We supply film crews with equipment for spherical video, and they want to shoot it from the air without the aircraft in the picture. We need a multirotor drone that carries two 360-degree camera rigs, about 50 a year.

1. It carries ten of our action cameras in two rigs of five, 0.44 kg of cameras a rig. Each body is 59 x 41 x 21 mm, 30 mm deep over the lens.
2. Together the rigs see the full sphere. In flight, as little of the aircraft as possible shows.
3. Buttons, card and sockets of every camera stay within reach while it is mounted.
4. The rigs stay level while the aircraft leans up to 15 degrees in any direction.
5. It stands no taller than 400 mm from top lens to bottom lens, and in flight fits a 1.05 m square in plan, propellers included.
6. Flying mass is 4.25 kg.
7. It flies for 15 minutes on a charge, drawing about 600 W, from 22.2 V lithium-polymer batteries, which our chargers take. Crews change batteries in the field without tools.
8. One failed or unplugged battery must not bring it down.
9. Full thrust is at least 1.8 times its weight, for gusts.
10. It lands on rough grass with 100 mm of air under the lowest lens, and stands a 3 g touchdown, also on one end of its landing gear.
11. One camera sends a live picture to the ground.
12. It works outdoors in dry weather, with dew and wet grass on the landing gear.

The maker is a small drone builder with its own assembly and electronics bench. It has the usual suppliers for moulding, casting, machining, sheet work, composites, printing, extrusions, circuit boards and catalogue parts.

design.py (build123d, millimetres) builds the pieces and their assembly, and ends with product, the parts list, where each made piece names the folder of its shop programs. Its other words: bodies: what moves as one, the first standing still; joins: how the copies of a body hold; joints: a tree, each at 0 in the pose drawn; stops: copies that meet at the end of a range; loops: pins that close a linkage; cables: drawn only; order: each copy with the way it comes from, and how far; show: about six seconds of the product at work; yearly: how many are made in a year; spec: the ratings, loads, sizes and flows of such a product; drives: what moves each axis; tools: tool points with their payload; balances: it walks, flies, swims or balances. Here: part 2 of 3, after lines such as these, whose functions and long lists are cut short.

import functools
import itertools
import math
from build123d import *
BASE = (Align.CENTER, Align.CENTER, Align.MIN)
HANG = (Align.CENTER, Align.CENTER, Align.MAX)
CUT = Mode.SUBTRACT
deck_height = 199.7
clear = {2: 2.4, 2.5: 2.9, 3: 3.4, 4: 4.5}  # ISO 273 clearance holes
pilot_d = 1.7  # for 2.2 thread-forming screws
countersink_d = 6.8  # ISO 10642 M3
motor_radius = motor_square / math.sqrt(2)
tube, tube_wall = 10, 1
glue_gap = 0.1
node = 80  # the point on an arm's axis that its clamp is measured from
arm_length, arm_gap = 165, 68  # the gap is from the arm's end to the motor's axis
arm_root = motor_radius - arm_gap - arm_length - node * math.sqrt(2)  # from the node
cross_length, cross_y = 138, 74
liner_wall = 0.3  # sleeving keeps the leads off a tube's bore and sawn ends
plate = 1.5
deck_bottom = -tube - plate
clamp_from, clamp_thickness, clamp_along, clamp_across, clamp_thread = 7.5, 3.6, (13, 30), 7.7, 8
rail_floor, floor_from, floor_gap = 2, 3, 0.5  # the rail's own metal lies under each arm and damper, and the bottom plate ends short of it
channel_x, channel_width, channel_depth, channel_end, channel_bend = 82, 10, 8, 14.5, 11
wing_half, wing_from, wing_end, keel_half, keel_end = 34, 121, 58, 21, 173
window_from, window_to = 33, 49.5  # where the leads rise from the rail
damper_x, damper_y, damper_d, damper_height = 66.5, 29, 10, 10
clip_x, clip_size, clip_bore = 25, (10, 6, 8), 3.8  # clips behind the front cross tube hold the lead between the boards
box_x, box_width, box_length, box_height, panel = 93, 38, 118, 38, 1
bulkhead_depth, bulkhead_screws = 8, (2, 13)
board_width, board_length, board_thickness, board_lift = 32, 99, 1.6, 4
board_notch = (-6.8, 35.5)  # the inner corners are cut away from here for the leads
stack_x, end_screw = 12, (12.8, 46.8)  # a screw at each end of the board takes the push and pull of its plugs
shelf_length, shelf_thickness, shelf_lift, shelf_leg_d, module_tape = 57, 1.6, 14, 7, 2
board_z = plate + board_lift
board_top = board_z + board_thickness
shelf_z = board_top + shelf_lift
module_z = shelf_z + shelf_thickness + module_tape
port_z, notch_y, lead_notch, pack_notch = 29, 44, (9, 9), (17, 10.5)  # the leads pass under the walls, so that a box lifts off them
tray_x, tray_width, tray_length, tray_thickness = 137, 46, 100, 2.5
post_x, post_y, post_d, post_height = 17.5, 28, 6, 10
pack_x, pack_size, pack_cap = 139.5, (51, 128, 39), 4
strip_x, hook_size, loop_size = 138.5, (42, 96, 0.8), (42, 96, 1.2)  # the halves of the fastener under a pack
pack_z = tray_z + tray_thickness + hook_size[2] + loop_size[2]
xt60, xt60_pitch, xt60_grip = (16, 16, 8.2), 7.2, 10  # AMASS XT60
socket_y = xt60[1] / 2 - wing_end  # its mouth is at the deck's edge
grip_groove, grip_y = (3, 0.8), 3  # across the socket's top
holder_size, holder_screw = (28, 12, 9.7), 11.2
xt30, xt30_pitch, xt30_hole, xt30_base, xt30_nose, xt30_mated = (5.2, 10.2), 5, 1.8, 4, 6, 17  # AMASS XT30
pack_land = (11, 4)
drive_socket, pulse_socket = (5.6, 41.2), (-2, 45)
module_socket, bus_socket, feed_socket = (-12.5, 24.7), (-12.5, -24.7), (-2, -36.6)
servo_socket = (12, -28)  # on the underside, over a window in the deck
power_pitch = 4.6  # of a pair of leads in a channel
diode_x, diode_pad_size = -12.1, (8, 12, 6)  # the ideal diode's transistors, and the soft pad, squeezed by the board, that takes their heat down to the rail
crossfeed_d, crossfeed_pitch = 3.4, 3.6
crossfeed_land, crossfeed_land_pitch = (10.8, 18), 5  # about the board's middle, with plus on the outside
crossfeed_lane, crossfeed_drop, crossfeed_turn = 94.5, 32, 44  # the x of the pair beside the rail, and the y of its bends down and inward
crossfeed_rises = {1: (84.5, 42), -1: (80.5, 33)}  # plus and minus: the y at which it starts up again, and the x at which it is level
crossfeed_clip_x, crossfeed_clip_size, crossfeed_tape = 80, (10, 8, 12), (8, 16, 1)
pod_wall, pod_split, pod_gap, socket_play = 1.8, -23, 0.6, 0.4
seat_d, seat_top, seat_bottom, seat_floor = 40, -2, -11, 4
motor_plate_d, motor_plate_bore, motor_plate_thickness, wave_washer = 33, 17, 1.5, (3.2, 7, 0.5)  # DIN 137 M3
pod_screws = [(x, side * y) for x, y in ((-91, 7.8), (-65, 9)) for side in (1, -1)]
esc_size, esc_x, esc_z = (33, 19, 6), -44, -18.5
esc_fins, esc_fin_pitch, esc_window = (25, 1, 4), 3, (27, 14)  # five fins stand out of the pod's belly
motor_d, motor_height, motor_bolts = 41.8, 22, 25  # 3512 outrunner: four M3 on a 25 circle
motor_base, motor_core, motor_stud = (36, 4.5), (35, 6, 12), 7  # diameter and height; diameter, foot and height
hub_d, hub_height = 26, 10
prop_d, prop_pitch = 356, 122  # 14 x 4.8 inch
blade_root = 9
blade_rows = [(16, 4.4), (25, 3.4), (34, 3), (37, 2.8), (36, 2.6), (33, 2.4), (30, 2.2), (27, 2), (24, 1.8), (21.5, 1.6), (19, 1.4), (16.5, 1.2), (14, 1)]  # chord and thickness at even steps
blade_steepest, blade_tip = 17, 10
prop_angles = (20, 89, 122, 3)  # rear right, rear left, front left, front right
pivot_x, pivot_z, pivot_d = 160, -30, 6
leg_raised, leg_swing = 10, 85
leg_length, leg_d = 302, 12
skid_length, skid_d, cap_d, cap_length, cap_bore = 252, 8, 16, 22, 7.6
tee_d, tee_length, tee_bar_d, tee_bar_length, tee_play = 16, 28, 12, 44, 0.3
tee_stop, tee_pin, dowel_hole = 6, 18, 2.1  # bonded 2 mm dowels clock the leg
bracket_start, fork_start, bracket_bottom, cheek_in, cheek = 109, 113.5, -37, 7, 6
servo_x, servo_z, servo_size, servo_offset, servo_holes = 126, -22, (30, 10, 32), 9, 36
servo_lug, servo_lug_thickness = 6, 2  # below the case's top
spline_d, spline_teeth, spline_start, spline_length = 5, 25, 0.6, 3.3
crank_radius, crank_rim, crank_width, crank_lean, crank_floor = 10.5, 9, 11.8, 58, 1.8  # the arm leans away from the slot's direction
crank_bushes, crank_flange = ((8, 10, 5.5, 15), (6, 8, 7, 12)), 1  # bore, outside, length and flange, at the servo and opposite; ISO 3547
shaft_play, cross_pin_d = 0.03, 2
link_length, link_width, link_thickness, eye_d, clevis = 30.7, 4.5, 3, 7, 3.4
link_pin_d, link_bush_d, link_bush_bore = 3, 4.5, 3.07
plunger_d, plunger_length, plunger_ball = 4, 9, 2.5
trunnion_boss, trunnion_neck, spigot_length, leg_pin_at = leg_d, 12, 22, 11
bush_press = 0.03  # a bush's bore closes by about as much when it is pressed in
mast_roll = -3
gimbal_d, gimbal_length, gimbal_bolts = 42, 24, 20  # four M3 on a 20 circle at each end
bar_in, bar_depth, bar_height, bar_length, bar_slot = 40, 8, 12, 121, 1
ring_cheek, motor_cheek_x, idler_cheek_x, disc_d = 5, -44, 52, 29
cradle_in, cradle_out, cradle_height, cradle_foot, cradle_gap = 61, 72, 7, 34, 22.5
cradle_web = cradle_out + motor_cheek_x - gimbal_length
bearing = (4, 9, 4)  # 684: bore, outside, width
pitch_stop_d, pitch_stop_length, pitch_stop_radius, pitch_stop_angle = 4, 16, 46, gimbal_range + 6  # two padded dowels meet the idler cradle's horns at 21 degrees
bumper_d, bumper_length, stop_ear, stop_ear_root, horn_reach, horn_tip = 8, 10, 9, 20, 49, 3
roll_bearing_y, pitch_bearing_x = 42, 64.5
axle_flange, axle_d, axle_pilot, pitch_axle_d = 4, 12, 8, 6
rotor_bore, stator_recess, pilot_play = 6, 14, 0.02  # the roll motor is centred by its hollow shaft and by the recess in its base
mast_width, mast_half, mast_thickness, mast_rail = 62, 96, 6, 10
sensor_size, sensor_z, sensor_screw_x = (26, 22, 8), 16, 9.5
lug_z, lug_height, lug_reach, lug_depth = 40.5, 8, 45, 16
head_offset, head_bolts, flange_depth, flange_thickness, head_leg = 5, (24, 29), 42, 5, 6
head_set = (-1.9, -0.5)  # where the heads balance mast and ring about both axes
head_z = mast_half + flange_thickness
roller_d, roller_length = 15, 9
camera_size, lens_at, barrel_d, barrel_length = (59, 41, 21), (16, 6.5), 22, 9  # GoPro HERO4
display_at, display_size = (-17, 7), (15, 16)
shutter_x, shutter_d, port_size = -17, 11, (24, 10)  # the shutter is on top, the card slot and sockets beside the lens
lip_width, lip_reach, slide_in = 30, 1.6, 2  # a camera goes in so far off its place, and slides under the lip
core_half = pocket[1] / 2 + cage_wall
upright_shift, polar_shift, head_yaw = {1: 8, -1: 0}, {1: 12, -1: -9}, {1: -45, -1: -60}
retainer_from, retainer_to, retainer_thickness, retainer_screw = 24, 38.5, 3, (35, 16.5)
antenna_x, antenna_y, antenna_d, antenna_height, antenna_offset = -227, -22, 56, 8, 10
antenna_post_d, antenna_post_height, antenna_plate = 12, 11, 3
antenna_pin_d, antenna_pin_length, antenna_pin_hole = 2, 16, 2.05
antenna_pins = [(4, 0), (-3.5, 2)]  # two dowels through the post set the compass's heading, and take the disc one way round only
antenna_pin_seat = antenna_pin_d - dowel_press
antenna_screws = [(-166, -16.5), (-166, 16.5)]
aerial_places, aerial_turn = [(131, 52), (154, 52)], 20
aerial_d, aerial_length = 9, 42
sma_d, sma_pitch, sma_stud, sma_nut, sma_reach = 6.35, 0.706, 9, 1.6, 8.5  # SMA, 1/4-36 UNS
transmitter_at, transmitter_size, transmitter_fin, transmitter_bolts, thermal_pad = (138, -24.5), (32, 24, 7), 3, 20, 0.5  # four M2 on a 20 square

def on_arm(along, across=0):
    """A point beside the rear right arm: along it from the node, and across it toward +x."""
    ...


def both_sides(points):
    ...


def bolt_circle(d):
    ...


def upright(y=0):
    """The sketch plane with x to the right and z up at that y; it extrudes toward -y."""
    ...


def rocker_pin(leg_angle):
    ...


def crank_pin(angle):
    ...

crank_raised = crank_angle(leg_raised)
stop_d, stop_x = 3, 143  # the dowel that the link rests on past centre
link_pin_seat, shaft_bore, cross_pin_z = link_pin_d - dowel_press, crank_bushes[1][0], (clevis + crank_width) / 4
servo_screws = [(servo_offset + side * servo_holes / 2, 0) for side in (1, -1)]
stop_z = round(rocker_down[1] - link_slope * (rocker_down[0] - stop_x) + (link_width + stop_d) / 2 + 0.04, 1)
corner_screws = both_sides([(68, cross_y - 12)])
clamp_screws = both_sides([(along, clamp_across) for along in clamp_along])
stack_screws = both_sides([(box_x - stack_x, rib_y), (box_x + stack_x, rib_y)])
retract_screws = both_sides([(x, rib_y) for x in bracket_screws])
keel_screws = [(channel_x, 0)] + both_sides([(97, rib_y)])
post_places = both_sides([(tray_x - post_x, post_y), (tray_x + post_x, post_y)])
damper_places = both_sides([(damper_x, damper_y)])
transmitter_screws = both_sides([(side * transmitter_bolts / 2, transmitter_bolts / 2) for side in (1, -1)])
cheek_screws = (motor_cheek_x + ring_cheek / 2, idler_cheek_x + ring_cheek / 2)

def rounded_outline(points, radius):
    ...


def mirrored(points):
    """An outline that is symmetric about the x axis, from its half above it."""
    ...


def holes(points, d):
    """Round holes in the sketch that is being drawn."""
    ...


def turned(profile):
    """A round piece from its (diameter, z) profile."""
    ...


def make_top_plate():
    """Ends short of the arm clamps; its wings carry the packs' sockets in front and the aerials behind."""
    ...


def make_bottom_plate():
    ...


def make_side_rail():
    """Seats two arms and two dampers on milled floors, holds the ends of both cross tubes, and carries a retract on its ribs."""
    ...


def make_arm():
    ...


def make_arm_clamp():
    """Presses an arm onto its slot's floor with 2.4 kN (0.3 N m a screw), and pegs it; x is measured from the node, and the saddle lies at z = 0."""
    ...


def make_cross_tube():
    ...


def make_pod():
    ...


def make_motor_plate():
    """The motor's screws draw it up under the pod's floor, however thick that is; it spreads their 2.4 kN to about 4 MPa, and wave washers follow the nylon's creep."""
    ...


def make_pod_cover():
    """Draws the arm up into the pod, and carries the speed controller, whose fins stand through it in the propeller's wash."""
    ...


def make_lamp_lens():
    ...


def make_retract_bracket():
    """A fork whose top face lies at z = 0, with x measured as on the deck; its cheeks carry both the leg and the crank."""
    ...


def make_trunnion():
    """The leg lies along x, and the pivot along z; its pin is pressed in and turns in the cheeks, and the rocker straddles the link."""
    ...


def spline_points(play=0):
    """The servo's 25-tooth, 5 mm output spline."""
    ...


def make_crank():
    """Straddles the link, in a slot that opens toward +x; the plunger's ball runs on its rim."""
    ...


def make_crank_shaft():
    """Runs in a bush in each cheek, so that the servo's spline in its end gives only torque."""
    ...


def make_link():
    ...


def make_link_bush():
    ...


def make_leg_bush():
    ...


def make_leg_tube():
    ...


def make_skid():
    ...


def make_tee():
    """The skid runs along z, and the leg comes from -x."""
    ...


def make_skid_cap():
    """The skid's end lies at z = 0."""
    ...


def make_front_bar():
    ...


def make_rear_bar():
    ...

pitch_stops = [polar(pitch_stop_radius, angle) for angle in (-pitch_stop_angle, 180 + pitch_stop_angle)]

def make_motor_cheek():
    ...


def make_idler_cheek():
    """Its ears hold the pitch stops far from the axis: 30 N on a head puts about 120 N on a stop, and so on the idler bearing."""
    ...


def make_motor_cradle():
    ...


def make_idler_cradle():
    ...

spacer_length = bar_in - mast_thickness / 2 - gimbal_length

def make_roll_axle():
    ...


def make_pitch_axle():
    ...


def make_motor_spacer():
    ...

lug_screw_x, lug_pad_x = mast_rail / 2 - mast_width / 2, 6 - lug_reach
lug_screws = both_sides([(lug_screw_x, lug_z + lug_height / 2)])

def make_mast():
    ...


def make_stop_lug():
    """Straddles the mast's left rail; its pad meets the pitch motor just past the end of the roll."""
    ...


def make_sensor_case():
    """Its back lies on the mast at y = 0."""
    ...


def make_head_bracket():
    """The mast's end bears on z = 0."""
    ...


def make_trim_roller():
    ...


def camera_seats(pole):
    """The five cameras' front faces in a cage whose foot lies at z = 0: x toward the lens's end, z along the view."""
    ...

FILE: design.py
def make_retainer():
    """A strap across the camera's end, with a guard ring round its lens, and a tongue that keeps the camera under the lip."""
    with BuildPart() as retainer:
        with BuildSketch():
            with Locations((retainer_to, 0)):
                RectangleRounded(retainer_to - retainer_from, 2 * core_half, 3.5, align=(Align.MAX, Align.CENTER))
            add(holes(both_sides([retainer_screw]), clear[2.5]), mode=CUT)
        extrude(amount=retainer_thickness)
        with Locations(lens_at):
            Cylinder(barrel_d / 2 + 2.6, 5, align=BASE)
        chamfer(retainer.edges().group_by(Axis.Z)[-1], 0.8)
        with Locations(((camera_size[0] + slide_in) / 2, 0)):
            Box(slide_in - 0.4, lip_width, 4, align=HANG)
        chamfer(retainer.edges().group_by(Axis.Z)[0].filter_by(Axis.Y), 0.4)
        with Locations(lens_at):
            Cylinder(barrel_d / 2 + 0.3, 20, mode=CUT)
    return retainer.part


pad_size = (22, 22, 2)  # behind the camera's middle; squeezed 30%


def make_camera_pad():
    with BuildPart() as pad:
        with BuildSketch():
            RectangleRounded(*pad_size[:2], 3)
        extrude(amount=pad_size[2])
    return pad.part


# ---------------------------------------------------------------- boxes, trays and antenna

box_inside = (box_width - 2 * panel, box_height - panel)


def make_box_lid():
    with BuildPart() as lid:
        Box(box_width, box_length, panel, align=BASE)
    return lid.part


def make_box_side():
    """x runs along the box; the lower edge lies at y = 0."""
    with BuildPart() as side:
        with BuildSketch():
            Rectangle(box_length, box_inside[1], align=(Align.CENTER, Align.MIN))
            RectangleRounded(pack_notch[0], 2 * pack_notch[1], 3, mode=CUT)
            with Locations((notch_y, 0), (-notch_y, 0)):
                RectangleRounded(lead_notch[0], 2 * lead_notch[1], 3, mode=CUT)
        extrude(amount=panel)
    return side.part


def make_box_end():
    with BuildPart() as end:
        with BuildSketch():
            Rectangle(*box_inside, align=(Align.CENTER, Align.MIN))
        extrude(amount=panel)
    return end.part


def make_bulkhead():
    """The frame that a box's panels are bonded to; the deck's screws go into its sill."""
    width, height = box_inside
    with BuildPart() as frame:
        with BuildSketch(upright(bulkhead_depth / 2)):
            Rectangle(width, height, align=(Align.CENTER, Align.MIN))
            with Locations((0, 6)):
                RectangleRounded(width - 4, height - 8, 2, align=(Align.CENTER, Align.MIN), mode=CUT)
        extrude(amount=bulkhead_depth)
        with Locations(*[(x, 0) for x in bulkhead_screws]):
            Cylinder(1.75, 14, mode=CUT)
    return frame.part


board_holes = [(x - box_x, y) for x, y in stack_screws]
board_corner = 1.5
board_outline = mirrored([(board_width / 2, board_length / 2), (board_notch[0], board_length / 2), board_notch, (-board_width / 2, board_notch[1])])


def make_power_board():
    with BuildPart() as board:
        with BuildSketch():
            add(rounded_outline(board_outline, board_corner))
            add(holes(board_holes, 2.7), mode=CUT)
            add(holes(both_sides([end_screw]), 2.2), mode=CUT)
            add(holes(both_sides([(drive_socket[0], drive_socket[1] + pin * xt30_pitch / 2) for pin in (1, -1)]), xt30_hole), mode=CUT)
        extrude(amount=board_thickness)
    return board.part


def make_shelf():
    """Stands on the power board, and is screwed from under the deck, so that it comes off with its modules on it."""
    with BuildPart() as shelf:
        with BuildSketch():
            RectangleRounded(board_width, shelf_length, 3)
        extrude(amount=shelf_thickness)
        with Locations(*[(x, y, -shelf_lift) for x, y in board_holes]):
            Cylinder(shelf_leg_d / 2, shelf_lift, align=BASE)
            Cylinder(1.75, 8, align=BASE, mode=CUT)
    return shelf.part


def make_battery_tray():
    with BuildPart() as tray:
        with BuildSketch():
            RectangleRounded(tray_width, tray_length, 4)
        extrude(amount=tray_thickness)
        with Locations(*[(x - tray_x, y, tray_thickness) for x, y in post_places]):
            CounterSinkHole(clear[3] / 2, countersink_d / 2, counter_sink_angle=90)
    return tray.part


def make_socket_holder():
    """A strap over the XT60, with a rib in its grip groove that takes the plug's pull."""
    with BuildPart() as holder:
        with BuildSketch():
            RectangleRounded(*holder_size[:2], 2)
            add(holes([(holder_screw, 0), (-holder_screw, 0)], pilot_d), mode=CUT)
        extrude(amount=holder_size[2])
        Box(xt60[0] + socket_play, 20, xt60[2], align=BASE, mode=CUT)
        with Locations((0, grip_y, xt60[2])):
            Box(xt60[0] + socket_play, grip_groove[0] - socket_play, grip_groove[1] - 0.1, align=HANG)
    return holder.part


def sleeve_profile(bore, d, height, edge):
    return [(bore, 0), (d - 2 * edge, 0), (d, edge), (d, height - edge), (d - 2 * edge, height), (bore, height)]


tray_post_profile = sleeve_profile(3, post_d, post_height, 0.3)
antenna_post_profile = sleeve_profile(clear[3], antenna_post_d, antenna_post_height, 0.3)
roller_profile = sleeve_profile(4, roller_d, roller_length, 0.5)


def make_tray_post():
    return turned(tray_post_profile)


def make_antenna_post():
    with BuildPart() as post:
        add(turned(antenna_post_profile))
        with Locations(*antenna_pins):
            Cylinder(antenna_pin_seat / 2, antenna_post_height, align=BASE, mode=CUT)
    return post.part


def make_antenna_arm():
    """Drawn in the deck's plan; it lies on the bottom plate's left wing and passes in front of the leg."""
    root = antenna_screws[0][0]
    with BuildPart() as arm:
        with BuildSketch():
            add(rounded_outline([(root + 5, keel_half), (root - 7, keel_half), (root - 7, -8), (root - 20, antenna_y + 6), (antenna_x - 8, antenna_y + 6),
                                 (antenna_x - 8, antenna_y - 6), (root + 5, antenna_y - 6)], 3))
            add(holes(antenna_screws + [(antenna_x, antenna_y)], clear[3]), mode=CUT)
            add(holes([(antenna_x + x, antenna_y + y) for x, y in antenna_pins], antenna_pin_hole), mode=CUT)
        extrude(amount=antenna_plate)
    return arm.part


# ---------------------------------------------------------------- bought units

def outrunner_stator(base_d, base_height, core_d, core_z, core_height, shaft, recess, bolts):
    """Base, bearing tube and twelve wound teeth; the mounting face lies at z = 0."""
    with BuildPart() as stator:
        Cylinder(base_d / 2, base_height, align=BASE)
        Cylinder(8, core_z + core_height + 1, align=BASE)
        with BuildSketch(Plane.XY.offset(core_z)):
            with PolarLocations(0, 12):
                Rectangle(core_d / 2 - 1, 2.2, align=(Align.MIN, Align.CENTER))
                with Locations((core_d / 2 - 1.5, 0)):
                    Rectangle(1.2, 7, align=(Align.MIN, Align.CENTER))
        extrude(amount=core_height)
        with BuildSketch(Plane.XY.offset(core_z - 1)):
            with PolarLocations(12.3, 12):
                Rectangle(6, 4.4)
        extrude(amount=core_height + 2)
        Cylinder(shaft / 2 + 0.02, 60, mode=CUT)
        Cylinder(recess / 2, 1.5, align=BASE, mode=CUT)
        with Locations(*bolt_circle(bolts)):
            Cylinder(1.5, base_height, align=BASE, mode=CUT)
    return stator.part


def outrunner_bell(d, rim_z, top, lid, core_d, core_z, core_height, shaft):
    """Bell, fourteen magnets, shaft and circlip."""
    with BuildPart() as bell:
        with Locations((0, 0, rim_z)):
            Cylinder(d / 2, top - rim_z, align=BASE)
        chamfer(bell.edges().sort_by(Axis.Z)[-1], 1.2)
        Cylinder(d / 2 - 1.3, top - lid, align=BASE, mode=CUT)
        with BuildSketch(Plane.XY.offset(core_z)):
            with PolarLocations(core_d / 2 + 0.4, 14):
                Rectangle((d - core_d) / 2 - 1.3, 6, align=(Align.MIN, Align.CENTER))
        extrude(amount=core_height)
        with Locations((0, 0, 0.6)):
            Cylinder(shaft / 2, top - 1, align=BASE)
            Cylinder(shaft / 2 + 1.4, 0.85, align=BASE)
        with Locations((0, 0, core_z + core_height + 1.05)):
            Cylinder(shaft / 2 + 1.4, top - core_z - core_height - 2, align=BASE)
    return bell.part


def make_motor_stator():
    return outrunner_stator(*motor_base, *motor_core, 4, 8, motor_bolts)


def make_motor_bell():
    with BuildPart() as bell:
        add(outrunner_bell(motor_d, 5, motor_height, 2, *motor_core, 4))
        with BuildSketch(Plane.XY.offset(motor_height - 2.2)):
            with PolarLocations(16.2, 6):
                SlotOverall(11, 4.6, rotation=90)  # cooling windows
        extrude(amount=3, mode=CUT)
        with Locations((0, 0, motor_height)):
            Cylinder(3, motor_stud, align=BASE)  # M6 propeller thread
    return bell.part


def make_gimbal_stator():
    return outrunner_stator(40, 5, 35, 7, 10, 8, stator_recess, gimbal_bolts)


def make_gimbal_rotor():
    with BuildPart() as rotor:
        add(outrunner_bell(gimbal_d, 5.5, gimbal_length, 5.5, 35, 7, 10, 8))
        Cylinder(rotor_bore / 2, 60, mode=CUT)
        with Locations(*[(x, y, gimbal_length) for x, y in bolt_circle(gimbal_bolts)]):
            Cylinder(1.5, 5.5, align=HANG, mode=CUT)
    return rotor.part


@functools.cache
def make_propeller_cw():
    """Two twisted blades on a self-tightening hub; it turns clockwise, seen from above."""
    with BuildPart() as blade:
        for k, (chord, thickness) in enumerate(blade_rows):
            radius = blade_root + k * (prop_d / 2 - blade_root) / (len(blade_rows) - 1)
            twist = min(math.degrees(math.atan(prop_pitch / (2 * math.pi * radius))), blade_steepest)
            nose = 4 + 0.25 * chord
            with BuildSketch(Plane.YZ.offset(radius) * Location((0, hub_height - 4.5), -twist)):
                with BuildLine():
                    for rise in (0.8, -0.2):
                        Bezier((-nose, 0), (-nose, 2 * rise * thickness), (0.4 * chord - nose, rise * thickness), (chord - nose, math.copysign(0.2, rise)))
                    Line((chord - nose, 0.2), (chord - nose, -0.2))
                make_face()
        loft()
        with BuildSketch():
            Rectangle(prop_d - 2 * blade_tip, 80)
            with Locations((prop_d / 2 - blade_tip, 0)):
                Ellipse(blade_tip - 0.1, 0.9 * blade_tip)
        extrude(amount=30, both=True, mode=Mode.INTERSECT)
    with BuildPart() as prop:
        Cylinder(hub_d / 2, hub_height, align=BASE)
        fillet(prop.edges().sort_by(Axis.Z)[-1], 1.5)
        chamfer(prop.edges().sort_by(Axis.Z)[0], 1.5)
        with Locations(*both_sides([(0, hub_d / 2 + 3.5)])):
            with Locations((0, 0, hub_height / 2)):
                Sphere(5, mode=CUT)  # finger grips
        with PolarLocations(0, 2):
            add(blade.part)
        Cylinder(3, motor_stud + 1, align=BASE, mode=CUT)
    return prop.part


def make_propeller_ccw():
    with BuildPart() as prop:
        mirror(make_propeller_cw(), about=Plane.XZ)
    return prop.part


def make_module(size, corner=1.5):
    """A cased or sleeved electronic unit that stands on z = 0."""
    with BuildPart() as module:
        with BuildSketch():
            RectangleRounded(*size[:2], corner)
        extrude(amount=size[2])
    return module.part


def make_speed_controller():
    """Its finned plate faces down, from z = 0."""
    with BuildPart() as controller:
        add(make_module(esc_size))
        with GridLocations(0, esc_fin_pitch, 1, 5):
            Box(*esc_fins, align=HANG)
    return controller.part


def make_video_transmitter():
    """Its base lies at z = 0."""
    length, width, height = transmitter_size
    with BuildPart() as transmitter:
        add(make_module(transmitter_size))
        with Locations((0, 0, height)):
            with GridLocations(3.6, 0, 9, 1):
                Box(1, transmitter_bolts - 5, transmitter_fin, align=BASE)
        with Locations(*transmitter_screws):
            Cylinder(1.1, height, align=BASE, mode=CUT)
    return transmitter.part


def make_thermal_pad():
    """Punched for the screws, and round the end of the crank's shaft."""
    with BuildPart() as pad:
        with BuildSketch():
            RectangleRounded(*transmitter_size[:2], 1.5)
            add(holes(transmitter_screws, clear[2]), mode=CUT)
            add(holes([(servo_x - transmitter_at[0], transmitter_at[1] - servo_z)], crank_bushes[1][1] + 1), mode=CUT)
        extrude(amount=thermal_pad)
    return pad.part


def make_servo_case():
    """The output's axis is z; the case's top lies at z = 0."""
    length, width, height = servo_size
    with BuildPart() as case:
        with BuildSketch():
            with Locations((servo_offset, 0)):
                RectangleRounded(length, width, 1.6)
        extrude(amount=-height)
        with BuildSketch(Plane.XY.offset(-servo_lug)):
            with Locations((servo_offset, 0)):
                RectangleRounded(servo_holes + 5, width, 1.6)
            add(holes(servo_screws, clear[2]), mode=CUT)
        extrude(amount=-servo_lug_thickness)
        Cylinder(3.52, 6, align=HANG, mode=CUT)
    return case.part


def make_servo_output():
    with BuildPart() as output:
        with Locations((0, 0, spline_start)):
            Cylinder(3.5, 5.95 + spline_start, align=HANG)
        with BuildSketch(Plane.XY.offset(spline_start)):
            Polygon(*spline_points(), align=None)
        extrude(amount=spline_length)
    return output.part


def make_crank_bush(bore, outside, length, flange_d):
    """The flange lies on z = 0."""
    d, end = outside + bush_press, crank_flange - length
    return turned([(bore, end), (d - 0.6, end), (d, end + 0.6), (d, 0), (flange_d, 0), (flange_d, crank_flange), (bore, crank_flange)])


def make_plunger():
    """As it sits, with its ball pressed in to 0.2 mm; the ball's tip is the origin."""
    back = -0.2 - plunger_length
    with BuildPart() as plunger:
        add(turned([(0, back), (plunger_d - 0.8, back), (plunger_d, back + 0.4), (plunger_d, -0.7), (plunger_d - 1, -0.2), (0, -0.2)]))
        with Locations((0, 0, -plunger_ball / 2)):
            Sphere(plunger_ball / 2)
        with Locations((0, 0, back)):
            Box(plunger_d, 0.6, 1, align=BASE, mode=CUT)
    return plunger.part


def make_camera():
    with BuildPart() as camera:
        with BuildSketch():
            RectangleRounded(*camera_size[:2], 2.5)
        extrude(amount=-camera_size[2])
        chamfer(camera.edges().group_by(Axis.Z)[-1], 0.5)
        with BuildSketch():
            with Locations(display_at):
                RectangleRounded(*display_size, 1)
            with Locations(lens_at):
                Circle(barrel_d / 2)
        extrude(amount=-1, mode=CUT)
        with BuildSketch():
            with Locations((display_at[0], -11)):
                Circle(5.2)  # mode button
                Circle(4.6, mode=CUT)
            with Locations((-5.5, -2)):
                SlotOverall(6, 1.6, rotation=90)  # status lamp
            with Locations((20, -16)):
                Circle(0.8)  # microphone
        extrude(amount=-0.5, mode=CUT)
        with BuildSketch(upright(camera_size[1] / 2)):
            with Locations((shutter_x, -camera_size[2] / 2)):
                Circle(shutter_d / 2)  # shutter button
                Circle(shutter_d / 2 - 0.6, mode=CUT)
        extrude(amount=0.5, mode=CUT)
        with BuildSketch(Plane.YZ.offset(camera_size[0] / 2)):
            with Locations((0, -camera_size[2] / 2)):
                RectangleRounded(*port_size, 1.5)  # card slot, USB and HDMI sockets
        extrude(amount=-1, mode=CUT)
    return camera.part


def make_camera_lens():
    with BuildPart() as lens:
        with BuildSketch(Plane.XZ):
            with BuildLine():
                rim = barrel_length - 1.5
                Polyline((0, barrel_length), (0, -1), (barrel_d / 2, -1), (barrel_d / 2, rim - 1), (barrel_d / 2 - 1, rim), (8, rim), (7, rim - 1))
                TangentArc((0, barrel_length), (7, rim - 1), tangent=(1, 0))
            make_face()
        revolve(axis=Axis.Z)
    return lens.part


def make_pack():
    width, length, height = pack_size
    with BuildPart() as pack:
        with BuildSketch(upright()):
            RectangleRounded(width, height, 3.5, align=(Align.CENTER, Align.MIN))
        extrude(amount=length / 2 - pack_cap, both=True)
    return pack.part


def make_pack_end():
    """The insulating cap over the cell tabs; it faces -y."""
    width, _, height = pack_size
    with BuildPart() as cap:
        with BuildSketch(upright()):
            RectangleRounded(width, height, 3.5, align=(Align.CENTER, Align.MIN))
        extrude(amount=pack_cap)
        fillet(cap.edges().group_by(Axis.Y)[0], 2)
        with BuildSketch(upright(-pack_cap)):
            with Locations((0, height - 10)):
                RectangleRounded(30, 12, 3)  # the leads leave under this hood
        extrude(amount=5)
        fillet(cap.edges().group_by(Axis.Y)[0], 1.5)
        with Locations((0, -pack_cap - 4.7, height - 10)):
            with GridLocations(2.4, 0, 7, 1):
                Cylinder(0.9, 8)  # the seven balance wires
    return cap.part


def make_pack_socket():
    """The XT60's half with the pins; its mouth faces -y."""
    with BuildPart() as socket:
        Box(*xt60, align=BASE)
        chamfer(socket.edges().filter_by(Axis.Y).group_by(Axis.X)[0], 2)
        with Locations((0.5, -xt60[1] / 2, xt60[2] / 2)):
            Box(13, 5.5, 6.2, align=(Align.CENTER, Align.MIN, Align.CENTER), mode=CUT)
        with Locations((0, grip_y, xt60[2])):
            Box(xt60[0], *grip_groove, align=HANG, mode=CUT)
    return socket.part


def make_pack_plug():
    """The mating face lies at y = 0."""
    with BuildPart() as plug:
        Box(xt60[0], xt60_grip, xt60[2] - 0.4, align=(Align.CENTER, Align.MAX, Align.CENTER))
        chamfer(plug.edges().filter_by(Axis.Y).group_by(Axis.X)[0], 2)
        with Locations((0.5, 0, 0)):
            Box(13, 5.5, 6.2, align=(Align.CENTER, Align.MIN, Align.CENTER))
    return plug.part


def xt30_body(height, wall=0):
    """The end toward +y, which is minus, is chamfered as a key."""
    with BuildPart() as body:
        Box(xt30[0] - 2 * wall, xt30[1] - 2 * wall, height, align=BASE)
        chamfer(body.edges().filter_by(Axis.Z).group_by(Axis.Y)[-1], 1.5 - wall / 2)
    return body.part


def make_drive_socket():
    with BuildPart() as socket:
        add(xt30_body(xt30_base))
        add(xt30_body(xt30_base + xt30_nose, 0.6))
    return socket.part


def make_drive_plug():
    with BuildPart() as plug:
        add(xt30_body(xt30_mated - xt30_base))
        add(xt30_body(xt30_nose, 0.61), mode=CUT)
    return plug.part


def make_hook_strip():
    """Cut out over the tray's screws."""
    with BuildPart() as strip:
        add(make_module(hook_size))
        with Locations(*[(x - strip_x, y) for x, y in post_places]):
            Cylinder(3.5, 5, mode=CUT)
    return strip.part


def make_aerial_socket():
    """A right-angle bulkhead jack; it stands on z = 0, and its lead leaves toward -x."""
    with BuildPart() as jack:
        Box(8, 8, 8, align=BASE)
        chamfer(jack.edges().filter_by(Axis.Z), 1)
        Cylinder(sma_d / 2, sma_stud, align=HANG)
        with Locations(Plane.YZ * Pos(0, 4)):
            Cylinder(1.5, sma_reach, align=HANG)
    return jack.part


def make_aerial():
    """The end of the jack's stud lies at z = 0."""
    r, tip = aerial_d / 2 - 1, 5 - aerial_length
    with BuildPart() as aerial:
        add(turned([(0, 0), (sma_d, 0), (sma_d, 5), (aerial_d, 5), (aerial_d, -4), (2 * r + 1, -5), (2 * r, tip), (0, tip)]))
        fillet(aerial.edges().sort_by(Axis.Z)[0], r - 1)
    return aerial.part


def make_balance_plug():
    with BuildPart() as plug:
        Box(17, 4.5, 8, align=HANG)  # JST XH, seven ways
        Box(19, 5.7, 1.2, align=HANG)
    return plug.part


def make_antenna():
    """Its foot is the origin."""
    with BuildPart() as disc:
        with Locations((antenna_offset, 0, 0)):
            Cylinder(antenna_d / 2, antenna_height, align=BASE)
        chamfer(disc.edges().sort_by(Axis.Z)[0], 3.5, 6)
        fillet(disc.edges().sort_by(Axis.Z)[-1], 2.5)
        Cylinder(1.5, 5.5, align=BASE, mode=CUT)
        with Locations(*antenna_pins):
            Cylinder(antenna_pin_hole / 2, 3, align=BASE, mode=CUT)
    return disc.part

def make_damper():
    half, thread = damper_height / 2, 4.2
    return turned([(0, thread - half), (3, thread - half), (3, -half), (damper_d, -half), (damper_d, 1.5 - half), (damper_d - 2, 0), (damper_d, half - 1.5), (damper_d, half),
                   (3, half), (3, half - thread), (0, half - thread)])


# ---------------------------------------------------------------- standard parts

def screw(d, length, head, key):
    """head: its (diameter, z) profile from the shank outward."""
    with BuildPart() as part:
        add(turned([(0, -length), (0.76 * d, -length), (d, 0.12 * d - length)] + head + [(0, head[-1][1])]))
        with BuildSketch(Plane.XY.offset(head[-1][1])):
            RegularPolygon(key / 2, 6, major_radius=False)
        extrude(amount=-0.4 * d, mode=CUT)
    return part.part


def make_cap_screw(d, length):
    head, key = {2: (3.8, 1.5), 2.5: (4.5, 2), 3: (5.5, 2.5), 4: (7, 3)}[d]
    return screw(d, length, [(d, 0), (head, 0), (head, 0.9 * d), (head - 0.18 * d, d)], key)


def make_button_screw(d, length):
    head, height, key = {2.5: (4.7, 1.4, 1.5), 3: (5.7, 1.65, 2)}[d]
    return screw(d, length, [(d, 0), (head, 0), (head, 0.15 * height), (0.91 * head, 0.4 * height), (0.7 * head, 0.75 * height), (0.44 * head, height)], key)


def make_countersunk_screw(length):
    return screw(3, length, [(3, -1.86), (6.72, 0)], 2)


def make_tapping_screw(length):
    with BuildPart() as part:
        add(turned([(0, -length), (0.4, -length), (2.2, 1.76 - length), (2.2, 0), (4.2, 0), (4.2, 1.06), (2.8, 1.83), (0, 1.83)]))
        with BuildSketch(Plane.XY.offset(1.83)):
            Rectangle(2.2, 0.5)
            Rectangle(0.5, 2.2)
        extrude(amount=-1, mode=CUT)
    return part.part


def make_ring(bore, outside, height, z=0):
    """Washers, spacers, inserts and bearing rings."""
    return turned([(bore, z), (outside, z), (outside, z + height), (bore, z + height)])


def make_dowel(d, length):
    return turned([(0, 0), (0.8 * d, 0), (d, 0.1 * d), (d, length - 0.1 * d), (0.8 * d, length), (0, length)])


def make_rod(d, length):
    return turned([(0, -length), (d, -length), (d, 0), (0, 0)])


def make_nut(d, collar=0):
    """With a collar, a nylon-insert nut."""
    flats, height = {2: (4, 1.6), 3: (5.5, 2.4), 4: (7, 3.2), sma_d: (8, sma_nut)}[d]
    with BuildPart() as nut:
        with BuildSketch():
            RegularPolygon(flats / 2, 6, major_radius=False)
        extrude(amount=height)
        if collar:
            with Locations((0, 0, height)):
                Cone(0.47 * flats, 0.4 * flats, collar, align=BASE)
        Cylinder(d / 2, 20, mode=CUT)
    return nut.part


def make_cable_clip():
    """Its adhesive back lies at y = 0; the lead runs along x, and is pressed in from +y."""
    length, depth, height = clip_size
    with BuildPart() as clip:
        with BuildSketch(Plane.YZ):
            Rectangle(1, height, align=(Align.MIN, Align.CENTER))
            with Locations((depth / 2, 0)):
                Circle(depth / 2 - 0.2)
                Circle(clip_bore / 2, mode=CUT)
                Rectangle(depth, clip_bore / 2, align=(Align.MIN, Align.CENTER), mode=CUT)
        extrude(amount=length / 2, both=True)
    return clip.part


def make_crossfeed_clip():
    """Its adhesive back lies at z = 0; two leads run side by side along x, and are pressed in from below."""
    length, depth, width = crossfeed_clip_size
    with BuildPart() as clip:
        with BuildSketch(Plane.YZ):
            RectangleRounded(width, depth - 1, 1, align=(Align.CENTER, Align.MAX))
            with Locations((0, -depth / 2)):
                SlotCenterToCenter(crossfeed_pitch, clip_bore, mode=CUT)
                Rectangle(crossfeed_d - 0.6, depth, align=(Align.CENTER, Align.MAX), mode=CUT)
        extrude(amount=length / 2, both=True)
    return clip.part


def make_edge_trim(notch):
    """Rubber channel, as it lies round a notch in a box's wall."""
    with BuildPart() as trim:
        for grow, z, height, mode in ((1, -0.5, 0.5, Mode.ADD), (0, 0, panel, Mode.ADD), (1, panel, 0.5, Mode.ADD), (-0.6, -1, panel + 2, CUT)):
            with BuildSketch(Plane.XY.offset(z)):
                RectangleRounded(notch[0] + 2 * grow, 2 * (notch[1] + grow), 3 + grow)
            extrude(amount=height, mode=mode)
        split(bisect_by=Plane.XZ, keep=Keep.BOTTOM)
    return trim.part


def make_liner(length):
    """Sleeving, as it lies in a square tube."""
    size = tube - 2 * tube_wall - glue_gap
    with BuildPart() as liner:
        with BuildSketch(Plane.YZ):
            RectangleRounded(size, size, 1)
            offset(amount=-liner_wall, mode=CUT)
        extrude(amount=length)
    return liner.part


def make_stop_pad():
    return turned([(0, -2), (6.7, -2), (8, 0), (0, 0)])


# ---------------------------------------------------------------- places

deck = Pos(0, 0, deck_height)
sides = [deck, deck * Rot(0, 0, 180)]  # right, left
corners = [deck * Rot(0, 0, angle) * Pos(motor_radius, 0, -tube / 2) for angle in (45, 135, 225, 315)]
arms = [corner * Pos(-arm_gap - arm_length, 0, 0) for corner in corners]
clamps = [arm * Pos(-arm_root, 0, tube / 2) for arm in arms]
cross_tubes = [side * Pos(-cross_length / 2, cross_y, -tube / 2) for side in sides]
motors = [corner * Pos(0, 0, seat_top) for corner in corners]
rotors = [motor * Rot(0, 0, angle - 45 - 90 * k) for k, (motor, angle) in enumerate(zip(motors, prop_angles))]
mast = deck * Rot(0, mast_roll, 0)
mast_ends = [mast * Pos(head_set[0], 0, 0) * Rot(0, turn, 0) for turn in (0, 180)]
head_feet = [end * Pos(head_offset, head_set[1], 0) for end in mast_ends]
cages = {pole: mast * Pos(pole * head_offset + head_set[0], head_set[1], pole * head_z) * Rot(0, 0, head_yaw[pole]) for pole in (1, -1)}
seats = [cages[pole] * Location(seat) for pole in (1, -1) for seat in camera_seats(pole)]
packs = [deck * Pos(side * pack_x, 0, pack_z) for side in (1, -1)]
UNDER = Rot(180, 0, 0)
FRONT, REAR = Rot(90, 0, 0), Rot(-90, 0, 0)  # z toward -y, z toward +y
RIGHT, LEFT = Location(Plane.YZ), Rot(0, 0, 180) * Location(Plane.YZ)  # z toward +x, z toward -x


def in_linkage(point, y, angle=0):
    """A place in a retract's upright plane, with z toward -y."""
    return Pos(point[0], y, point[1]) * FRONT * Rot(0, 0, angle)


pin_a, pin_b = crank_pin(crank_raised), rocker_pin(leg_raised)
link_angle = math.degrees(math.atan2(pin_b[1] - pin_a[1], pin_b[0] - pin_a[0]))
legs = [side * in_linkage((pivot_x, pivot_z), 0, leg_raised) for side in sides]
cranks = [side * in_linkage((servo_x, servo_z), 0, crank_raised + crank_lean) for side in sides]
link_joints = [side * in_linkage(pin, 0) for side in sides for pin in (pin_a, pin_b)]
servos = [side * in_linkage((servo_x, servo_z), -cheek_in - cheek) * UNDER for side in sides]
roll_motor = deck * Pos(0, mast_thickness / 2 + gimbal_length, 0) * FRONT
pitch_motor = deck * Pos(motor_cheek_x - gimbal_length, 0, 0) * RIGHT
idlers = [deck * Pos(0, -roll_bearing_y, 0) * FRONT, deck * Pos(pitch_bearing_x, 0, 0) * RIGHT]
lugs = [mast * Pos(0, 0, z) for _, z in lug_screws]
modules = {"Receiver": (0, 1, (32, 22, 9)), "Flight controller": (1, 1, (34, 28, 12)), "Stabiliser board": (1, -1, (32, 24, 8))}  # side, end, size
module_places = {name: sides[side] * Pos(box_x, end * (shelf_length - size[1]) / 2, module_z) for name, (side, end, size) in modules.items()}
power_sockets = [side * Pos(box_x + drive_socket[0], end * drive_socket[1], board_top) * Rot(0, 0, 90 - 90 * end) for side in sides for end in (1, -1)]
transmitter = deck * Pos(transmitter_at[0], cheek_in + cheek + thermal_pad, transmitter_at[1]) * REAR
antenna_foot = deck * Pos(antenna_x, antenna_y, antenna_plate - tube)
under_floor = -seat_floor - motor_plate_thickness  # from a motor's base
aerials = [deck * Pos(x, y, plate) * Rot(0, 0, aerial_turn) for x, y in aerial_places]
inner_wall, outer_wall = [Pos(box_x + x, 0, plate) * RIGHT for x in (-box_width / 2, box_width / 2 - panel)]
converter_size, converter_z = (16, 18, 6), -33
crossfeed_x, crossfeed_y, crossfeed_z = xt60_grip / 2, cross_y + tube / 2 + crossfeed_tape[2], plate - xt60[0] / 2
crossfeed_joint = deck * Location(Plane((crossfeed_x, crossfeed_y, crossfeed_z), (0, 0, 1), (0, 1, 0)))  # the socket's mouth faces left
crossfeed_diagonal = crossfeed_lane + crossfeed_turn  # x + y along the pair's run under the deck
crossfeed_clips = [deck * Pos(side * crossfeed_clip_x, crossfeed_diagonal - crossfeed_clip_x, deck_bottom) * Rot(0, 0, -45 * side) for side in (1, -1)]
balance_places = [deck * Pos(142, -86, 1) * Rot(0, 35, 0), deck * Pos(-131, -86, 6) * Rot(0, -8, 0)]


# ---------------------------------------------------------------- harness

def spot(place, *point):
    return [round(v, 2) for v in (place * Pos(*point)).position]


def way(place, *direction):
    return [round(v, 4) for v in (place * Pos(*direction)).position - place.position]


def lead(d, colour, *runs):
    """A cable along straight runs, each a body, a place and corners there; it bends at just over three diameters, and stands in a free arch from one body to the next."""
    through = []
    for body, tied in itertools.groupby(runs, key=lambda run: run[0]):
        corners = [(place * Pos(*point)).position for _, place, *points in tied for point in points]
        heading = [(b - a).normalized() for a, b in zip(corners, corners[1:])]
        through.append((body, corners[0], heading[0]))
        for corner, before, after in zip(corners[1:], heading, heading[1:]):
            reach = 3.15 * d * math.tan(math.radians(before.get_angle(after)) / 2)
            through += [(body, corner - before * reach, before), (body, corner + after * reach, after)]
        through.append((body, corners[-1], heading[-1]))
    return {"d": d, "finish": f"{colour} rubber", "through": [[body, [round(v, 2) for v in at], [round(v, 4) for v in along]] for body, at, along in through]}


def ribbon(d, colours, across, *runs):
    """Cores side by side along the same runs."""
    shifts = [Pos(Vector(across).normalized() * 1.05 * d * (k - (len(colours) - 1) / 2)) for k in range(len(colours))]
    return [lead(d, colour, *[(body, shift * place, *points) for body, place, *points in runs]) for colour, shift in zip(colours, shifts)]


def hairpin(socket, offset, plug, height, level):
    """From a plug on the power board's end, over and down through the deck into the rail's channel."""
    x, y = box_x + socket[0], socket[1] - offset * xt30_pitch / power_pitch
    return [(x, y, board_top + plug), (x, y, board_top + height), (channel_x - 1.2, y, board_top + height), (channel_x + offset, y, level)]


def arm_lead(d, colour, side, end, offset, start):
    """Along the rail's channel and through the arm to the speed controller."""
    x, _, level = start[-1]
    knee = on_arm(math.sqrt(2) * (x - node) - offset, offset)
    drop = on_arm(arm_root + arm_length + arm_gap + esc_x - 13, offset)
    points = [*start, (*knee, level), (*drop, level), (*drop, esc_top - tube / 2)]
    return lead(d, colour, ("frame", side, *[(x, end * y, z) for x, y, z in points]))


def bus_leads():
    """From one power board to the other: under each box's inner wall, and along the clips behind the front cross tube; on the left it runs the length of the board."""
    x, y, z, riser, lane = box_x + bus_socket[0], bus_socket[1], board_top + 9, box_x - board_width / 2, box_x - 6.2
    behind, turn = tube / 2 + clip_size[1] / 2 - cross_y, 1.5 - board_notch[1]
    half = [(riser, -notch_y, z), (riser, -notch_y, 6), (68, -notch_y, 6), (68, -53, 6), (55, -62.5, -tube / 2), (40, behind, -tube / 2)]
    left = [*half[::-1], (riser, turn, z), (lane, turn, z), (lane, 15, z), (x, -y, z), (x, -y, board_top + small_socket)]
    return ribbon(1.2, ("grey",) * 3, (1, -1, 1), ("frame", deck, (x, y, board_top + small_socket), (x, y, z), (riser, turn, z), *half, *[(-x, y, z) for x, y, z in left]))


def crossfeed_lead(colour, pole, side):
    """From a land under a power board, along the gap over the deck, down beside the rail, and under the rear corner to the XT60."""
    x, y = box_x + crossfeed_land[0] + pole * crossfeed_land_pitch / 2, side * crossfeed_land[1]
    lane, diagonal = crossfeed_lane + pole * crossfeed_pitch / 2, crossfeed_diagonal + pole * crossfeed_pitch / math.sqrt(2)
    high, low = board_z - crossfeed_d / 2 - 0.05, deck_bottom - crossfeed_clip_size[1] / 2
    (rise_y, rise_x), pin = crossfeed_rises[pole], (crossfeed_y + xt60[2] / 2, crossfeed_z + pole * xt60_pitch / 2)
    past_spacer = [(lane, y + x - lane, high)] if side < 0 else []
    points = [(x, y, high), *past_spacer, (lane, crossfeed_drop, high), (lane, diagonal - lane, low), (diagonal - rise_y, rise_y, low),
              (rise_x, *pin), ((xt60[1] + xt60_grip) / 2, *pin)]
    return lead(crossfeed_d, colour, ("frame", deck, *[(side * x, y, z) for x, y, z in points]))


def into_box(side, lane, y):
    """Down from an arch onto a cradle, under a box's inner wall, and up to the module there; three lanes lie side by side."""
    x, notch, riser, z = 68 + 2.2 * lane, 2.2 * lane - notch_y, box_x - board_width / 2, port_z + 1.6 * lane
    return "frame", sides[side], (x, y, 15), (x, y, 11), (x, -37, 11), (x, notch, 5.5), (riser, notch, 5.5), (riser, notch, z), (riser + 2, -shelf_length / 2, z)


def from_notch(y, z, end):
    """In a box's coordinates on the deck: through the outer wall, and up to a module."""
    riser = box_x + board_width / 2 + 0.1
    return [(riser, y, z), (riser, y, end[2]), end]


def to_transmitter(z):
    """The last two points of a lead that enters the video transmitter's inner end at that height."""
    x, y = transmitter_at[0] - transmitter_size[0] / 2, cheek_in + cheek + thermal_pad + transmitter_size[2] / 2
    return [(wing_gap, y, z), (x, y, z)]


def aerial_bend(place, y):
    """Where an aerial's lead comes to that y, and turns along x."""
    return "frame", place, (-sma_reach, 0, 4), ((y - place.position.Y) / math.sin(math.radians(aerial_turn)), 0, 4)


esc_top = esc_z + esc_size[2]
arm_level, wing_gap = -3, (box_x + box_width / 2 + wing_from) / 2
feed_x, feed_y = box_x + feed_socket[0], feed_socket[1]
xt30_arch, small_socket = (xt30_mated, xt30_mated + 9.4), 4.2
poles = (("red", 1), ("black", -1))
PAIR, PHASES, SIGNAL = ("red", "black"), ("black",) * 3, ("black", "red", "white")
hood_y, hood_z, plug_z, plug_end = -pack_size[1] / 2 - 2.5, pack_z + pack_size[2] - 16, plate + xt60[2] / 2, -wing_end - xt60_grip
module_corner = (box_x + 14.5, shelf_length / 2, port_z)
pulse_start = [(box_x + pulse_socket[0], pulse_socket[1], z) for z in (board_top + small_socket, 20)] + [(channel_x, window_to - 2.2, z) for z in (20, arm_level)]
harness = [
    *[arm_lead(2.6, colour, side, end, offset, hairpin(drive_socket, offset, *xt30_arch, arm_level))
      for side in sides for end in (1, -1) for colour, pole in poles for offset in [pole * power_pitch / 2]],
    *[arm_lead(1.4, "white", side, end, 0, pulse_start) for side in sides for end in (1, -1)],
    *bus_leads(),
    *[crossfeed_lead(colour, pole, side) for side in (1, -1) for colour, pole in poles],
    *[core for corner in corners for core in ribbon(2.6, PHASES, way(corner, 0, 1, 0), ("frame", corner, (esc_x + 9, 0, esc_top), (esc_x + 9, 0, 0.3), (-18, 0, 0.3)))],
    *[core for corner in corners for core in ribbon(1, PAIR, way(corner, 0, 1, 0), ("frame", corner, (esc_x + 15, 0, esc_top), (esc_x + 15, 0, -8.3), (-6, 0, -8.3)))],
    *[lead(3.4, colour, ("frame", deck, (x, hood_y, hood_z), (x, plug_end - 20.5, plug_z), (x, plug_end, plug_z)))
      for side in (1, -1) for colour, pole in poles for x in [side * tray_x + pole * xt60_pitch / 2]],
    *[lead(3.4, colour, ("frame", deck, (x, socket_y + xt60[1] / 2, plug_z), (x, y, board_top + 1.75), (side * (box_x + pack_land[0]), y, board_top + 1.75)))
      for side in (1, -1) for colour, pole in poles for x, y in [(side * tray_x + pole * xt60_pitch / 2, side * pole * pack_land[1])]],
    *[lead(1.5, "red", ("frame", place, (9, hood_y, hood_z - pack_z)), ("frame", plug, (0, 0, 7), (0, 0, 0))) for place, plug in zip(packs, balance_places)],
    *[core for side in sides for x, y in [(box_x + servo_socket[0], servo_socket[1])]
      for core in ribbon(1.2, SIGNAL, way(side, 0, 1, 0), ("frame", side, (servo_x + servo_offset - servo_size[0] / 2, y, servo_z), (x, y, servo_z), (x, y, board_z - 6)))],
    *[core for side in sides for x, y in [(box_x + module_socket[0], module_socket[1])] for core in ribbon(1.1, SIGNAL, (1, 0, 0), (
        "frame", side, (x, y, board_top + small_socket), (x, y, shelf_z - 2), (x, shelf_length / 2 + 4, shelf_z - 2), (x, shelf_length / 2 + 4, port_z), (x, shelf_length / 2, port_z)))],
    *ribbon(1.4, PAIR, (1, 0, 0), ("frame", sides[1], (feed_x, feed_y, board_top + 7), (feed_x, feed_y, port_z), (feed_x, -shelf_length / 2, port_z))),
    *ribbon(1.2, PAIR, (1, -1, 1), ("frame", deck, (feed_x, feed_y, board_top + 7), (feed_x, feed_y, 36), (106, 25, 36), (106, notch_y - 2, 36), (106, notch_y - 2, 8.2),
                                    (wing_gap, notch_y - 2, 8.2), (wing_gap, notch_y - 2, -24), *to_transmitter(-24))),
    lead(1.2, "grey", aerial_bend(aerials[0], notch_y + 2), ("frame", deck, *from_notch(notch_y + 2, plate + 4, module_corner))),
    lead(1.2, "grey", aerial_bend(aerials[1], notch_y), ("frame", deck, (wing_gap + 2, notch_y, plate + 4), (wing_gap + 2, notch_y, -31), *to_transmitter(-31))),
    lead(1.8, "black", ("frame", deck, (-236, -32, 4), (-240, -33, -8), (-241, -33, -22), (-229, -33, -25), (-208, -33, -12), (-191, -34, -2), (-180, -40, -11), (-160, -notch_y, -4), (-122, -notch_y, -3)),
         ("frame", sides[1], *from_notch(notch_y, 8.5, module_corner))),
    *ribbon(0.9, PHASES, (1, 1, 0), ("frame", deck, (-65.5, 14.1, 14.1), (-65.5, 18, 18), (-70.2, 20, 20)), into_box(1, 1, -24)),
    *ribbon(0.9, PHASES, (1, 1, 0), ("gimbal ring", deck, (-20, 24.5, 0), (-36.5, 24.5, 0), (-36.5, 24.5, 11)), into_box(1, 0, -24.5)),
    *ribbon(0.8, ("black",) * 3, (1, 1, 0), ("mast", mast, (-3, -14, sensor_z + sensor_size[2] - 1.5), (-3, -14, 28), (-9, -10, 36), (-12, -4, 37)),
            ("gimbal ring", deck, (-18, 31, 22), (-18, 31, 0), (-36.5, 31, 0), (-36.5, 31, 11)), into_box(1, -1, -31)),
    lead(2.4, "black", ("mast", seats[6], (camera_size[0] / 2 - 1, 0, -camera_size[2] / 2), (43, 0, -camera_size[2] / 2), (43, 35, -camera_size[2] / 2)),
         ("mast", mast, (lug_screw_x, 10.5, -72), (lug_screw_x, 10.5, converter_z), (-converter_size[0] / 2, 6, converter_z))),
    *ribbon(1, ("black",) * 2, (1, 1, 0), ("mast", mast, (converter_size[0] / 2, 6, converter_z), (-lug_screw_x, 6, converter_z), (-lug_screw_x, 6, 4)),
            ("gimbal ring", deck, (26, 33, 4), (26, 33, -3), (49.5, 33, -3), (49.5, -12, -3), (49.5, -12, 11)),
            ("frame", deck, (68, -12, 15), (68, -12, 11), (68, 35, 11), (64, 55, 7), (64, 55, -17), (108, 17, -17), *to_transmitter(-17)[1:])),
]

if __name__ == "__main__":
    arm, cross_tube, side_rail, pod, pod_cover, lamp_lens = make_arm(), make_cross_tube(), make_side_rail(), make_pod(), make_pod_cover(), make_lamp_lens()
    stator, bell, ccw, cw, esc, lamp = make_motor_stator(), make_motor_bell(), make_propeller_ccw(), make_propeller_cw(), make_speed_controller(), make_module((12, 12, 3.5), 3)
    arm_clamp, motor_plate, motor_washer, crank_shaft, plunger = make_arm_clamp(), make_motor_plate(), make_ring(*wave_washer), make_crank_shaft(), make_plunger()
    servo_bush, far_bush, servo_spacer = make_crank_bush(*crank_bushes[0]), make_crank_bush(*crank_bushes[1]), make_ring(2.2, 4, servo_lug)
    bracket, trunnion, crank, link, leg_pin = make_retract_bracket(), make_trunnion(), make_crank(), make_link(), make_dowel(pivot_d, 2 * (cheek_in + cheek))
    leg_bush, link_bush, leg_tube, tee, skid, skid_cap = make_leg_bush(), make_link_bush(), make_leg_tube(), make_tee(), make_skid(), make_skid_cap()
    servo_case, servo_output, gimbal_stator, gimbal_rotor, damper = make_servo_case(), make_servo_output(), make_gimbal_stator(), make_gimbal_rotor(), make_damper()
    stop_lug, head_bracket, trim_roller, retainer, camera_pad = make_stop_lug(), make_head_bracket(), make_trim_roller(), make_retainer(), make_camera_pad()
    camera, camera_lens, display = make_camera(), make_camera_lens(), make_module((*display_size, 0.7), 1)
    box_lid, box_side, box_end, bulkhead, board, shelf = make_box_lid(), make_box_side(), make_box_end(), make_bulkhead(), make_power_board(), make_shelf()
    tray, tray_post, pack, pack_end, hook_strip, loop_strip = make_battery_tray(), make_tray_post(), make_pack(), make_pack_end(), make_hook_strip(), make_module(loop_size)
    holder, lead_trim, pack_trim = make_socket_holder(), make_edge_trim(lead_notch), make_edge_trim(pack_notch)
    arm_liner, cable_clip, crossfeed_clip, diode_pad = make_liner(arm_length), make_cable_clip(), make_crossfeed_clip(), make_module(diode_pad_size)
    socket, plug, balance_plug, tape = make_pack_socket(), make_pack_plug(), make_balance_plug(), make_module((26, 16, module_tape))
    xt30_socket, xt30_plug, aerial_socket, aerial_nut, aerial = make_drive_socket(), make_drive_plug(), make_aerial_socket(), make_nut(sma_d), make_aerial()
    m3 = {length: make_button_screw(3, length) for length in (5, 6, 10, 12, 18)}
    m2_5 = {length: make_button_screw(2.5, length) for length in (6, 8, 10, 25)}
    m2 = {length: make_cap_screw(2, length) for length in (5, 10, 12, 14, 22)}
    tapping = {length: make_tapping_screw(length) for length in (9.5, 16)}
    rotor_screw, stator_screw, ring_screw = make_cap_screw(3, 14), make_cap_screw(3, 25), make_cap_screw(2.5, 10)
    cheek_screw, cradle_screw, tray_screw = make_countersunk_screw(10), make_countersunk_screw(8), make_countersunk_screw(6)
    m2_nut, m3_nut, stop_pad, bumper = make_nut(2, 0.6), make_nut(3, 1.6), make_stop_pad(), make_ring(pitch_stop_d, bumper_d, bumper_length)
    inner_ring, outer_ring = make_ring(bearing[0], 5.6, bearing[2]), make_ring(5.7, bearing[1], bearing[2])
    head_insert, small_insert, idler_washer, board_spacer = make_ring(3, 4, 6, -6), make_ring(2.5, 3.5, 5, -5), make_ring(2.2, 5, 0.3), make_ring(2.7, 5, board_lift)
    stop_dowel, pitch_stop, leg_dowel, tee_dowel, trim_nut = make_dowel(stop_d, 16), make_dowel(pitch_stop_d, pitch_stop_length), make_dowel(2, leg_d), make_dowel(2, tee_d), make_nut(4)
    link_pin, cross_pin, antenna_pin = make_dowel(link_pin_d, 12), make_dowel(cross_pin_d, 16), make_dowel(antenna_pin_d, antenna_pin_length)

    assembly = Compound(children=[
        deck * Pos(0, 0, deck_bottom) * make_bottom_plate(),  # Bottom plate-1
        deck * make_top_plate(),  # Top plate-1
        *[side * side_rail for side in sides],  # Side rail
        *[place * cross_tube for place in cross_tubes],  # Cross tube
        *[place * arm for place in arms],  # Arm
        *[deck * Pos(x, tube / 2 - cross_y, -tube / 2) * cable_clip for x in (clip_x, -clip_x)],  # Cable clip
        *[place * arm_liner for place in arms],  # Arm liner
        *[side * Pos(x, y, plate) * m3[6] for side in sides for x, y in corner_screws],  # Top screw
        *[side * Pos(x, y, deck_bottom) * UNDER * m3[6] for side in sides for x, y in corner_screws + keel_screws],  # Bottom screw
        *[place * arm_clamp for place in clamps],  # Arm clamp
        *[place * Pos(x, y, clamp_thickness) * m2_5[10] for place in clamps for x, y in clamp_screws],  # Clamp screw
        *[corner * pod for corner in corners],  # Pod
        *[corner * pod_cover for corner in corners],  # Pod cover
        *[corner * Pos(x, y, -7.7) * UNDER * tapping[9.5] for corner in corners for x, y in pod_screws],  # Pod screw
        *[corner * Pos(esc_x, 0, esc_z) * esc for corner in corners],  # Speed controller
        *[motor * stator for motor in motors[0::2]],  # Motor stator
        *[rotor * bell for rotor in rotors[0::2]],  # Motor bell
        *[motor * stator for motor in motors[1::2]],  # CW motor stator
        *[rotor * bell for rotor in rotors[1::2]],  # CW motor bell
        *[motor * Pos(0, 0, under_floor) * motor_plate for motor in motors],  # Motor plate
        *[motor * Pos(x, y, under_floor) * UNDER * motor_washer for motor in motors for x, y in bolt_circle(motor_bolts)],  # Motor washer
        *[motor * Pos(x, y, under_floor - wave_washer[2]) * UNDER * m3[10] for motor in motors for x, y in bolt_circle(motor_bolts)],  # Motor screw
        *[motor * Pos(0, 0, -seat_floor) * UNDER * lamp for motor in motors],  # Lamp
        *[corner * Pos(0, 0, seat_bottom) * lamp_lens for corner in corners[:2]],  # Red lens
        *[corner * Pos(0, 0, seat_bottom) * lamp_lens for corner in corners[2:]],  # Green lens
        *[rotor * Pos(0, 0, motor_height) * ccw for rotor in rotors[0::2]],  # Propeller CCW
        *[rotor * Pos(0, 0, motor_height) * cw for rotor in rotors[1::2]],  # Propeller CW
        *[side * Pos(0, 0, deck_bottom) * bracket for side in sides],  # Retract bracket
        *[side * Pos(x, y, plate) * m3[18] for side in sides for x, y in retract_screws],  # Retract screw
        *[side * in_linkage((stop_x, stop_z), cheek_in + cheek) * stop_dowel for side in sides],  # Stop dowel
        *[side * Pos(servo_x - crank_rim - 0.01, 0, servo_z) * RIGHT * plunger for side in sides],  # Plunger
        *[servo * servo_case for servo in servos],  # Servo case
        *[servo * Pos(x, y, -servo_lug) * servo_spacer for servo in servos for x, y in servo_screws],  # Servo spacer
        *[servo * Pos(x, y, -servo_lug - servo_lug_thickness) * UNDER * m2[14] for servo in servos for x, y in servo_screws],  # Servo screw
        *[place * Pos(0, 0, cheek_in + cheek) * UNDER * servo_output for place in cranks],  # Servo output
        *[servo * Pos(0, 0, cheek) * servo_bush for servo in servos],  # Large crank bush
        *[servo * Pos(0, 0, cheek + 2 * cheek_in) * UNDER * far_bush for servo in servos],  # Small crank bush
        *[place * crank for place in cranks],  # Crank
        *[place * crank_shaft for place in cranks],  # Crank shaft
        *[place * Pos(-8, 0, cross_pin_z) * RIGHT * cross_pin for place in cranks],  # Crank pin
        *[side * in_linkage(pin_a, link_thickness / 2, link_angle) * link for side in sides],  # Link
        *[joint * Pos(0, 0, -link_thickness / 2) * link_bush for joint in link_joints],  # Link bush
        *[joint * Pos(0, 0, -6) * link_pin for joint in link_joints],  # Link pin
        *[leg * trunnion for leg in legs],  # Trunnion
        *[side * in_linkage((pivot_x, pivot_z), 0) * turn * Pos(0, 0, -cheek_in) * leg_bush for side in sides for turn in (Rot(), UNDER)],  # Leg bush
        *[leg * Pos(0, 0, -cheek_in - cheek) * leg_pin for leg in legs],  # Leg pin
        *[leg * Pos(trunnion_neck, 0, 0) * leg_tube for leg in legs],  # Leg tube
        *[leg * Pos(trunnion_neck + leg_pin_at, 0, -leg_d / 2) * leg_dowel for leg in legs],  # Leg dowel
        *[leg * Pos(leg_length, 0, 0) * tee for leg in legs],  # Tee
        *[leg * Pos(leg_length - tee_pin, 0, -tee_d / 2) * tee_dowel for leg in legs],  # Tee dowel
        *[leg * Pos(leg_length, 0, 0) * skid for leg in legs],  # Skid
        *[leg * Pos(leg_length, 0, 0) * turn * Pos(0, 0, skid_length / 2) * skid_cap for leg in legs for turn in (Rot(), UNDER)],  # Skid cap
        *[side * Pos(x, y, -damper_height / 2) * damper for side in sides for x, y in damper_places],  # Damper
        *[side * Pos(x, y, -tube - rail_floor) * UNDER * m3[5] for side in sides for x, y in damper_places],  # Damper screw
        *[side * Pos(x, y, cradle_height) * m3[10] for side in sides for x, y in damper_places],  # Cradle screw
        deck * Pos(-cradle_out, 0, 0) * LEFT * make_motor_cradle(),  # Motor cradle-1
        deck * Pos(cradle_out, 0, 0) * RIGHT * make_idler_cradle(),  # Idler cradle-1
        *[place * gimbal_stator for place in (pitch_motor, roll_motor)],  # Gimbal stator
        *[place * gimbal_rotor for place in (pitch_motor, roll_motor * Rot(0, 0, -mast_roll))],  # Gimbal rotor
        *[pitch_motor * Pos(x, y, -cradle_web) * UNDER * cradle_screw for x, y in bolt_circle(gimbal_bolts)],  # Pitch stator screw
        *[pitch_motor * Pos(x, y, gimbal_length + ring_cheek) * cheek_screw for x, y in bolt_circle(gimbal_bolts)],  # Pitch rotor screw
        deck * Pos(motor_cheek_x, 0, 0) * RIGHT * make_motor_cheek(),  # Motor cheek-1
        deck * Pos(idler_cheek_x, 0, 0) * RIGHT * make_idler_cheek(),  # Idler cheek-1
        deck * Pos(idler_cheek_x + ring_cheek, 0, 0) * RIGHT * make_pitch_axle(),  # Pitch axle-1

        *[deck * Pos(idler_cheek_x, y, z) * RIGHT * pitch_stop for y, z in pitch_stops],  # Pitch stop
        *[deck * Pos(idler_cheek_x + ring_cheek, y, z) * RIGHT * bumper for y, z in pitch_stops],  # Pitch bumper
        deck * Pos(0, -bar_in, 0) * FRONT * make_front_bar(),  # Front bar-1
        deck * Pos(0, bar_in, 0) * REAR * make_rear_bar(),  # Rear bar-1
        *[deck * turn * Pos(x, 0, bar_in + bar_depth - 3) * ring_screw for turn in (FRONT, REAR) for x in cheek_screws],  # Ring screw
        roll_motor * Pos(0, 0, -spacer_length) * make_motor_spacer(),  # Motor spacer-1
        *[roll_motor * Pos(x, y, -spacer_length - bar_depth) * UNDER * stator_screw for x, y in bolt_circle(gimbal_bolts)],  # Roll stator screw
        *[idler * inner_ring for idler in idlers],  # Idler inner ring
        *[idler * outer_ring for idler in idlers],  # Idler outer ring
        *[idler * Pos(0, 0, bearing[2]) * idler_washer for idler in idlers],  # Idler washer
        *[idler * Pos(0, 0, bearing[2] + 0.3) * m2[5] for idler in idlers],  # Idler screw
        mast * Pos(0, mast_thickness / 2, 0) * FRONT * make_mast(),  # Mast-1
        mast * Pos(0, -mast_thickness / 2, 0) * FRONT * make_roll_axle(),  # Roll axle-1
        *[mast * FRONT * Pos(x, y, mast_thickness / 2 + axle_flange) * rotor_screw for x, y in bolt_circle(gimbal_bolts)],  # Roll rotor screw
        *[lug * stop_lug for lug in lugs],  # Stop lug
        *[lug * Pos(lug_screw_x, -lug_depth / 2, 0) * FRONT * tapping[16] for lug in lugs],  # Lug screw
        *[lug * Pos(lug_pad_x, 0, 0) * turn * Pos(0, 0, -lug_height / 2) * stop_pad for lug, turn in zip(lugs, (Rot(), UNDER))],  # Stop pad
        mast * Pos(0, -mast_thickness / 2, sensor_z) * make_sensor_case(),  # Sensor case-1
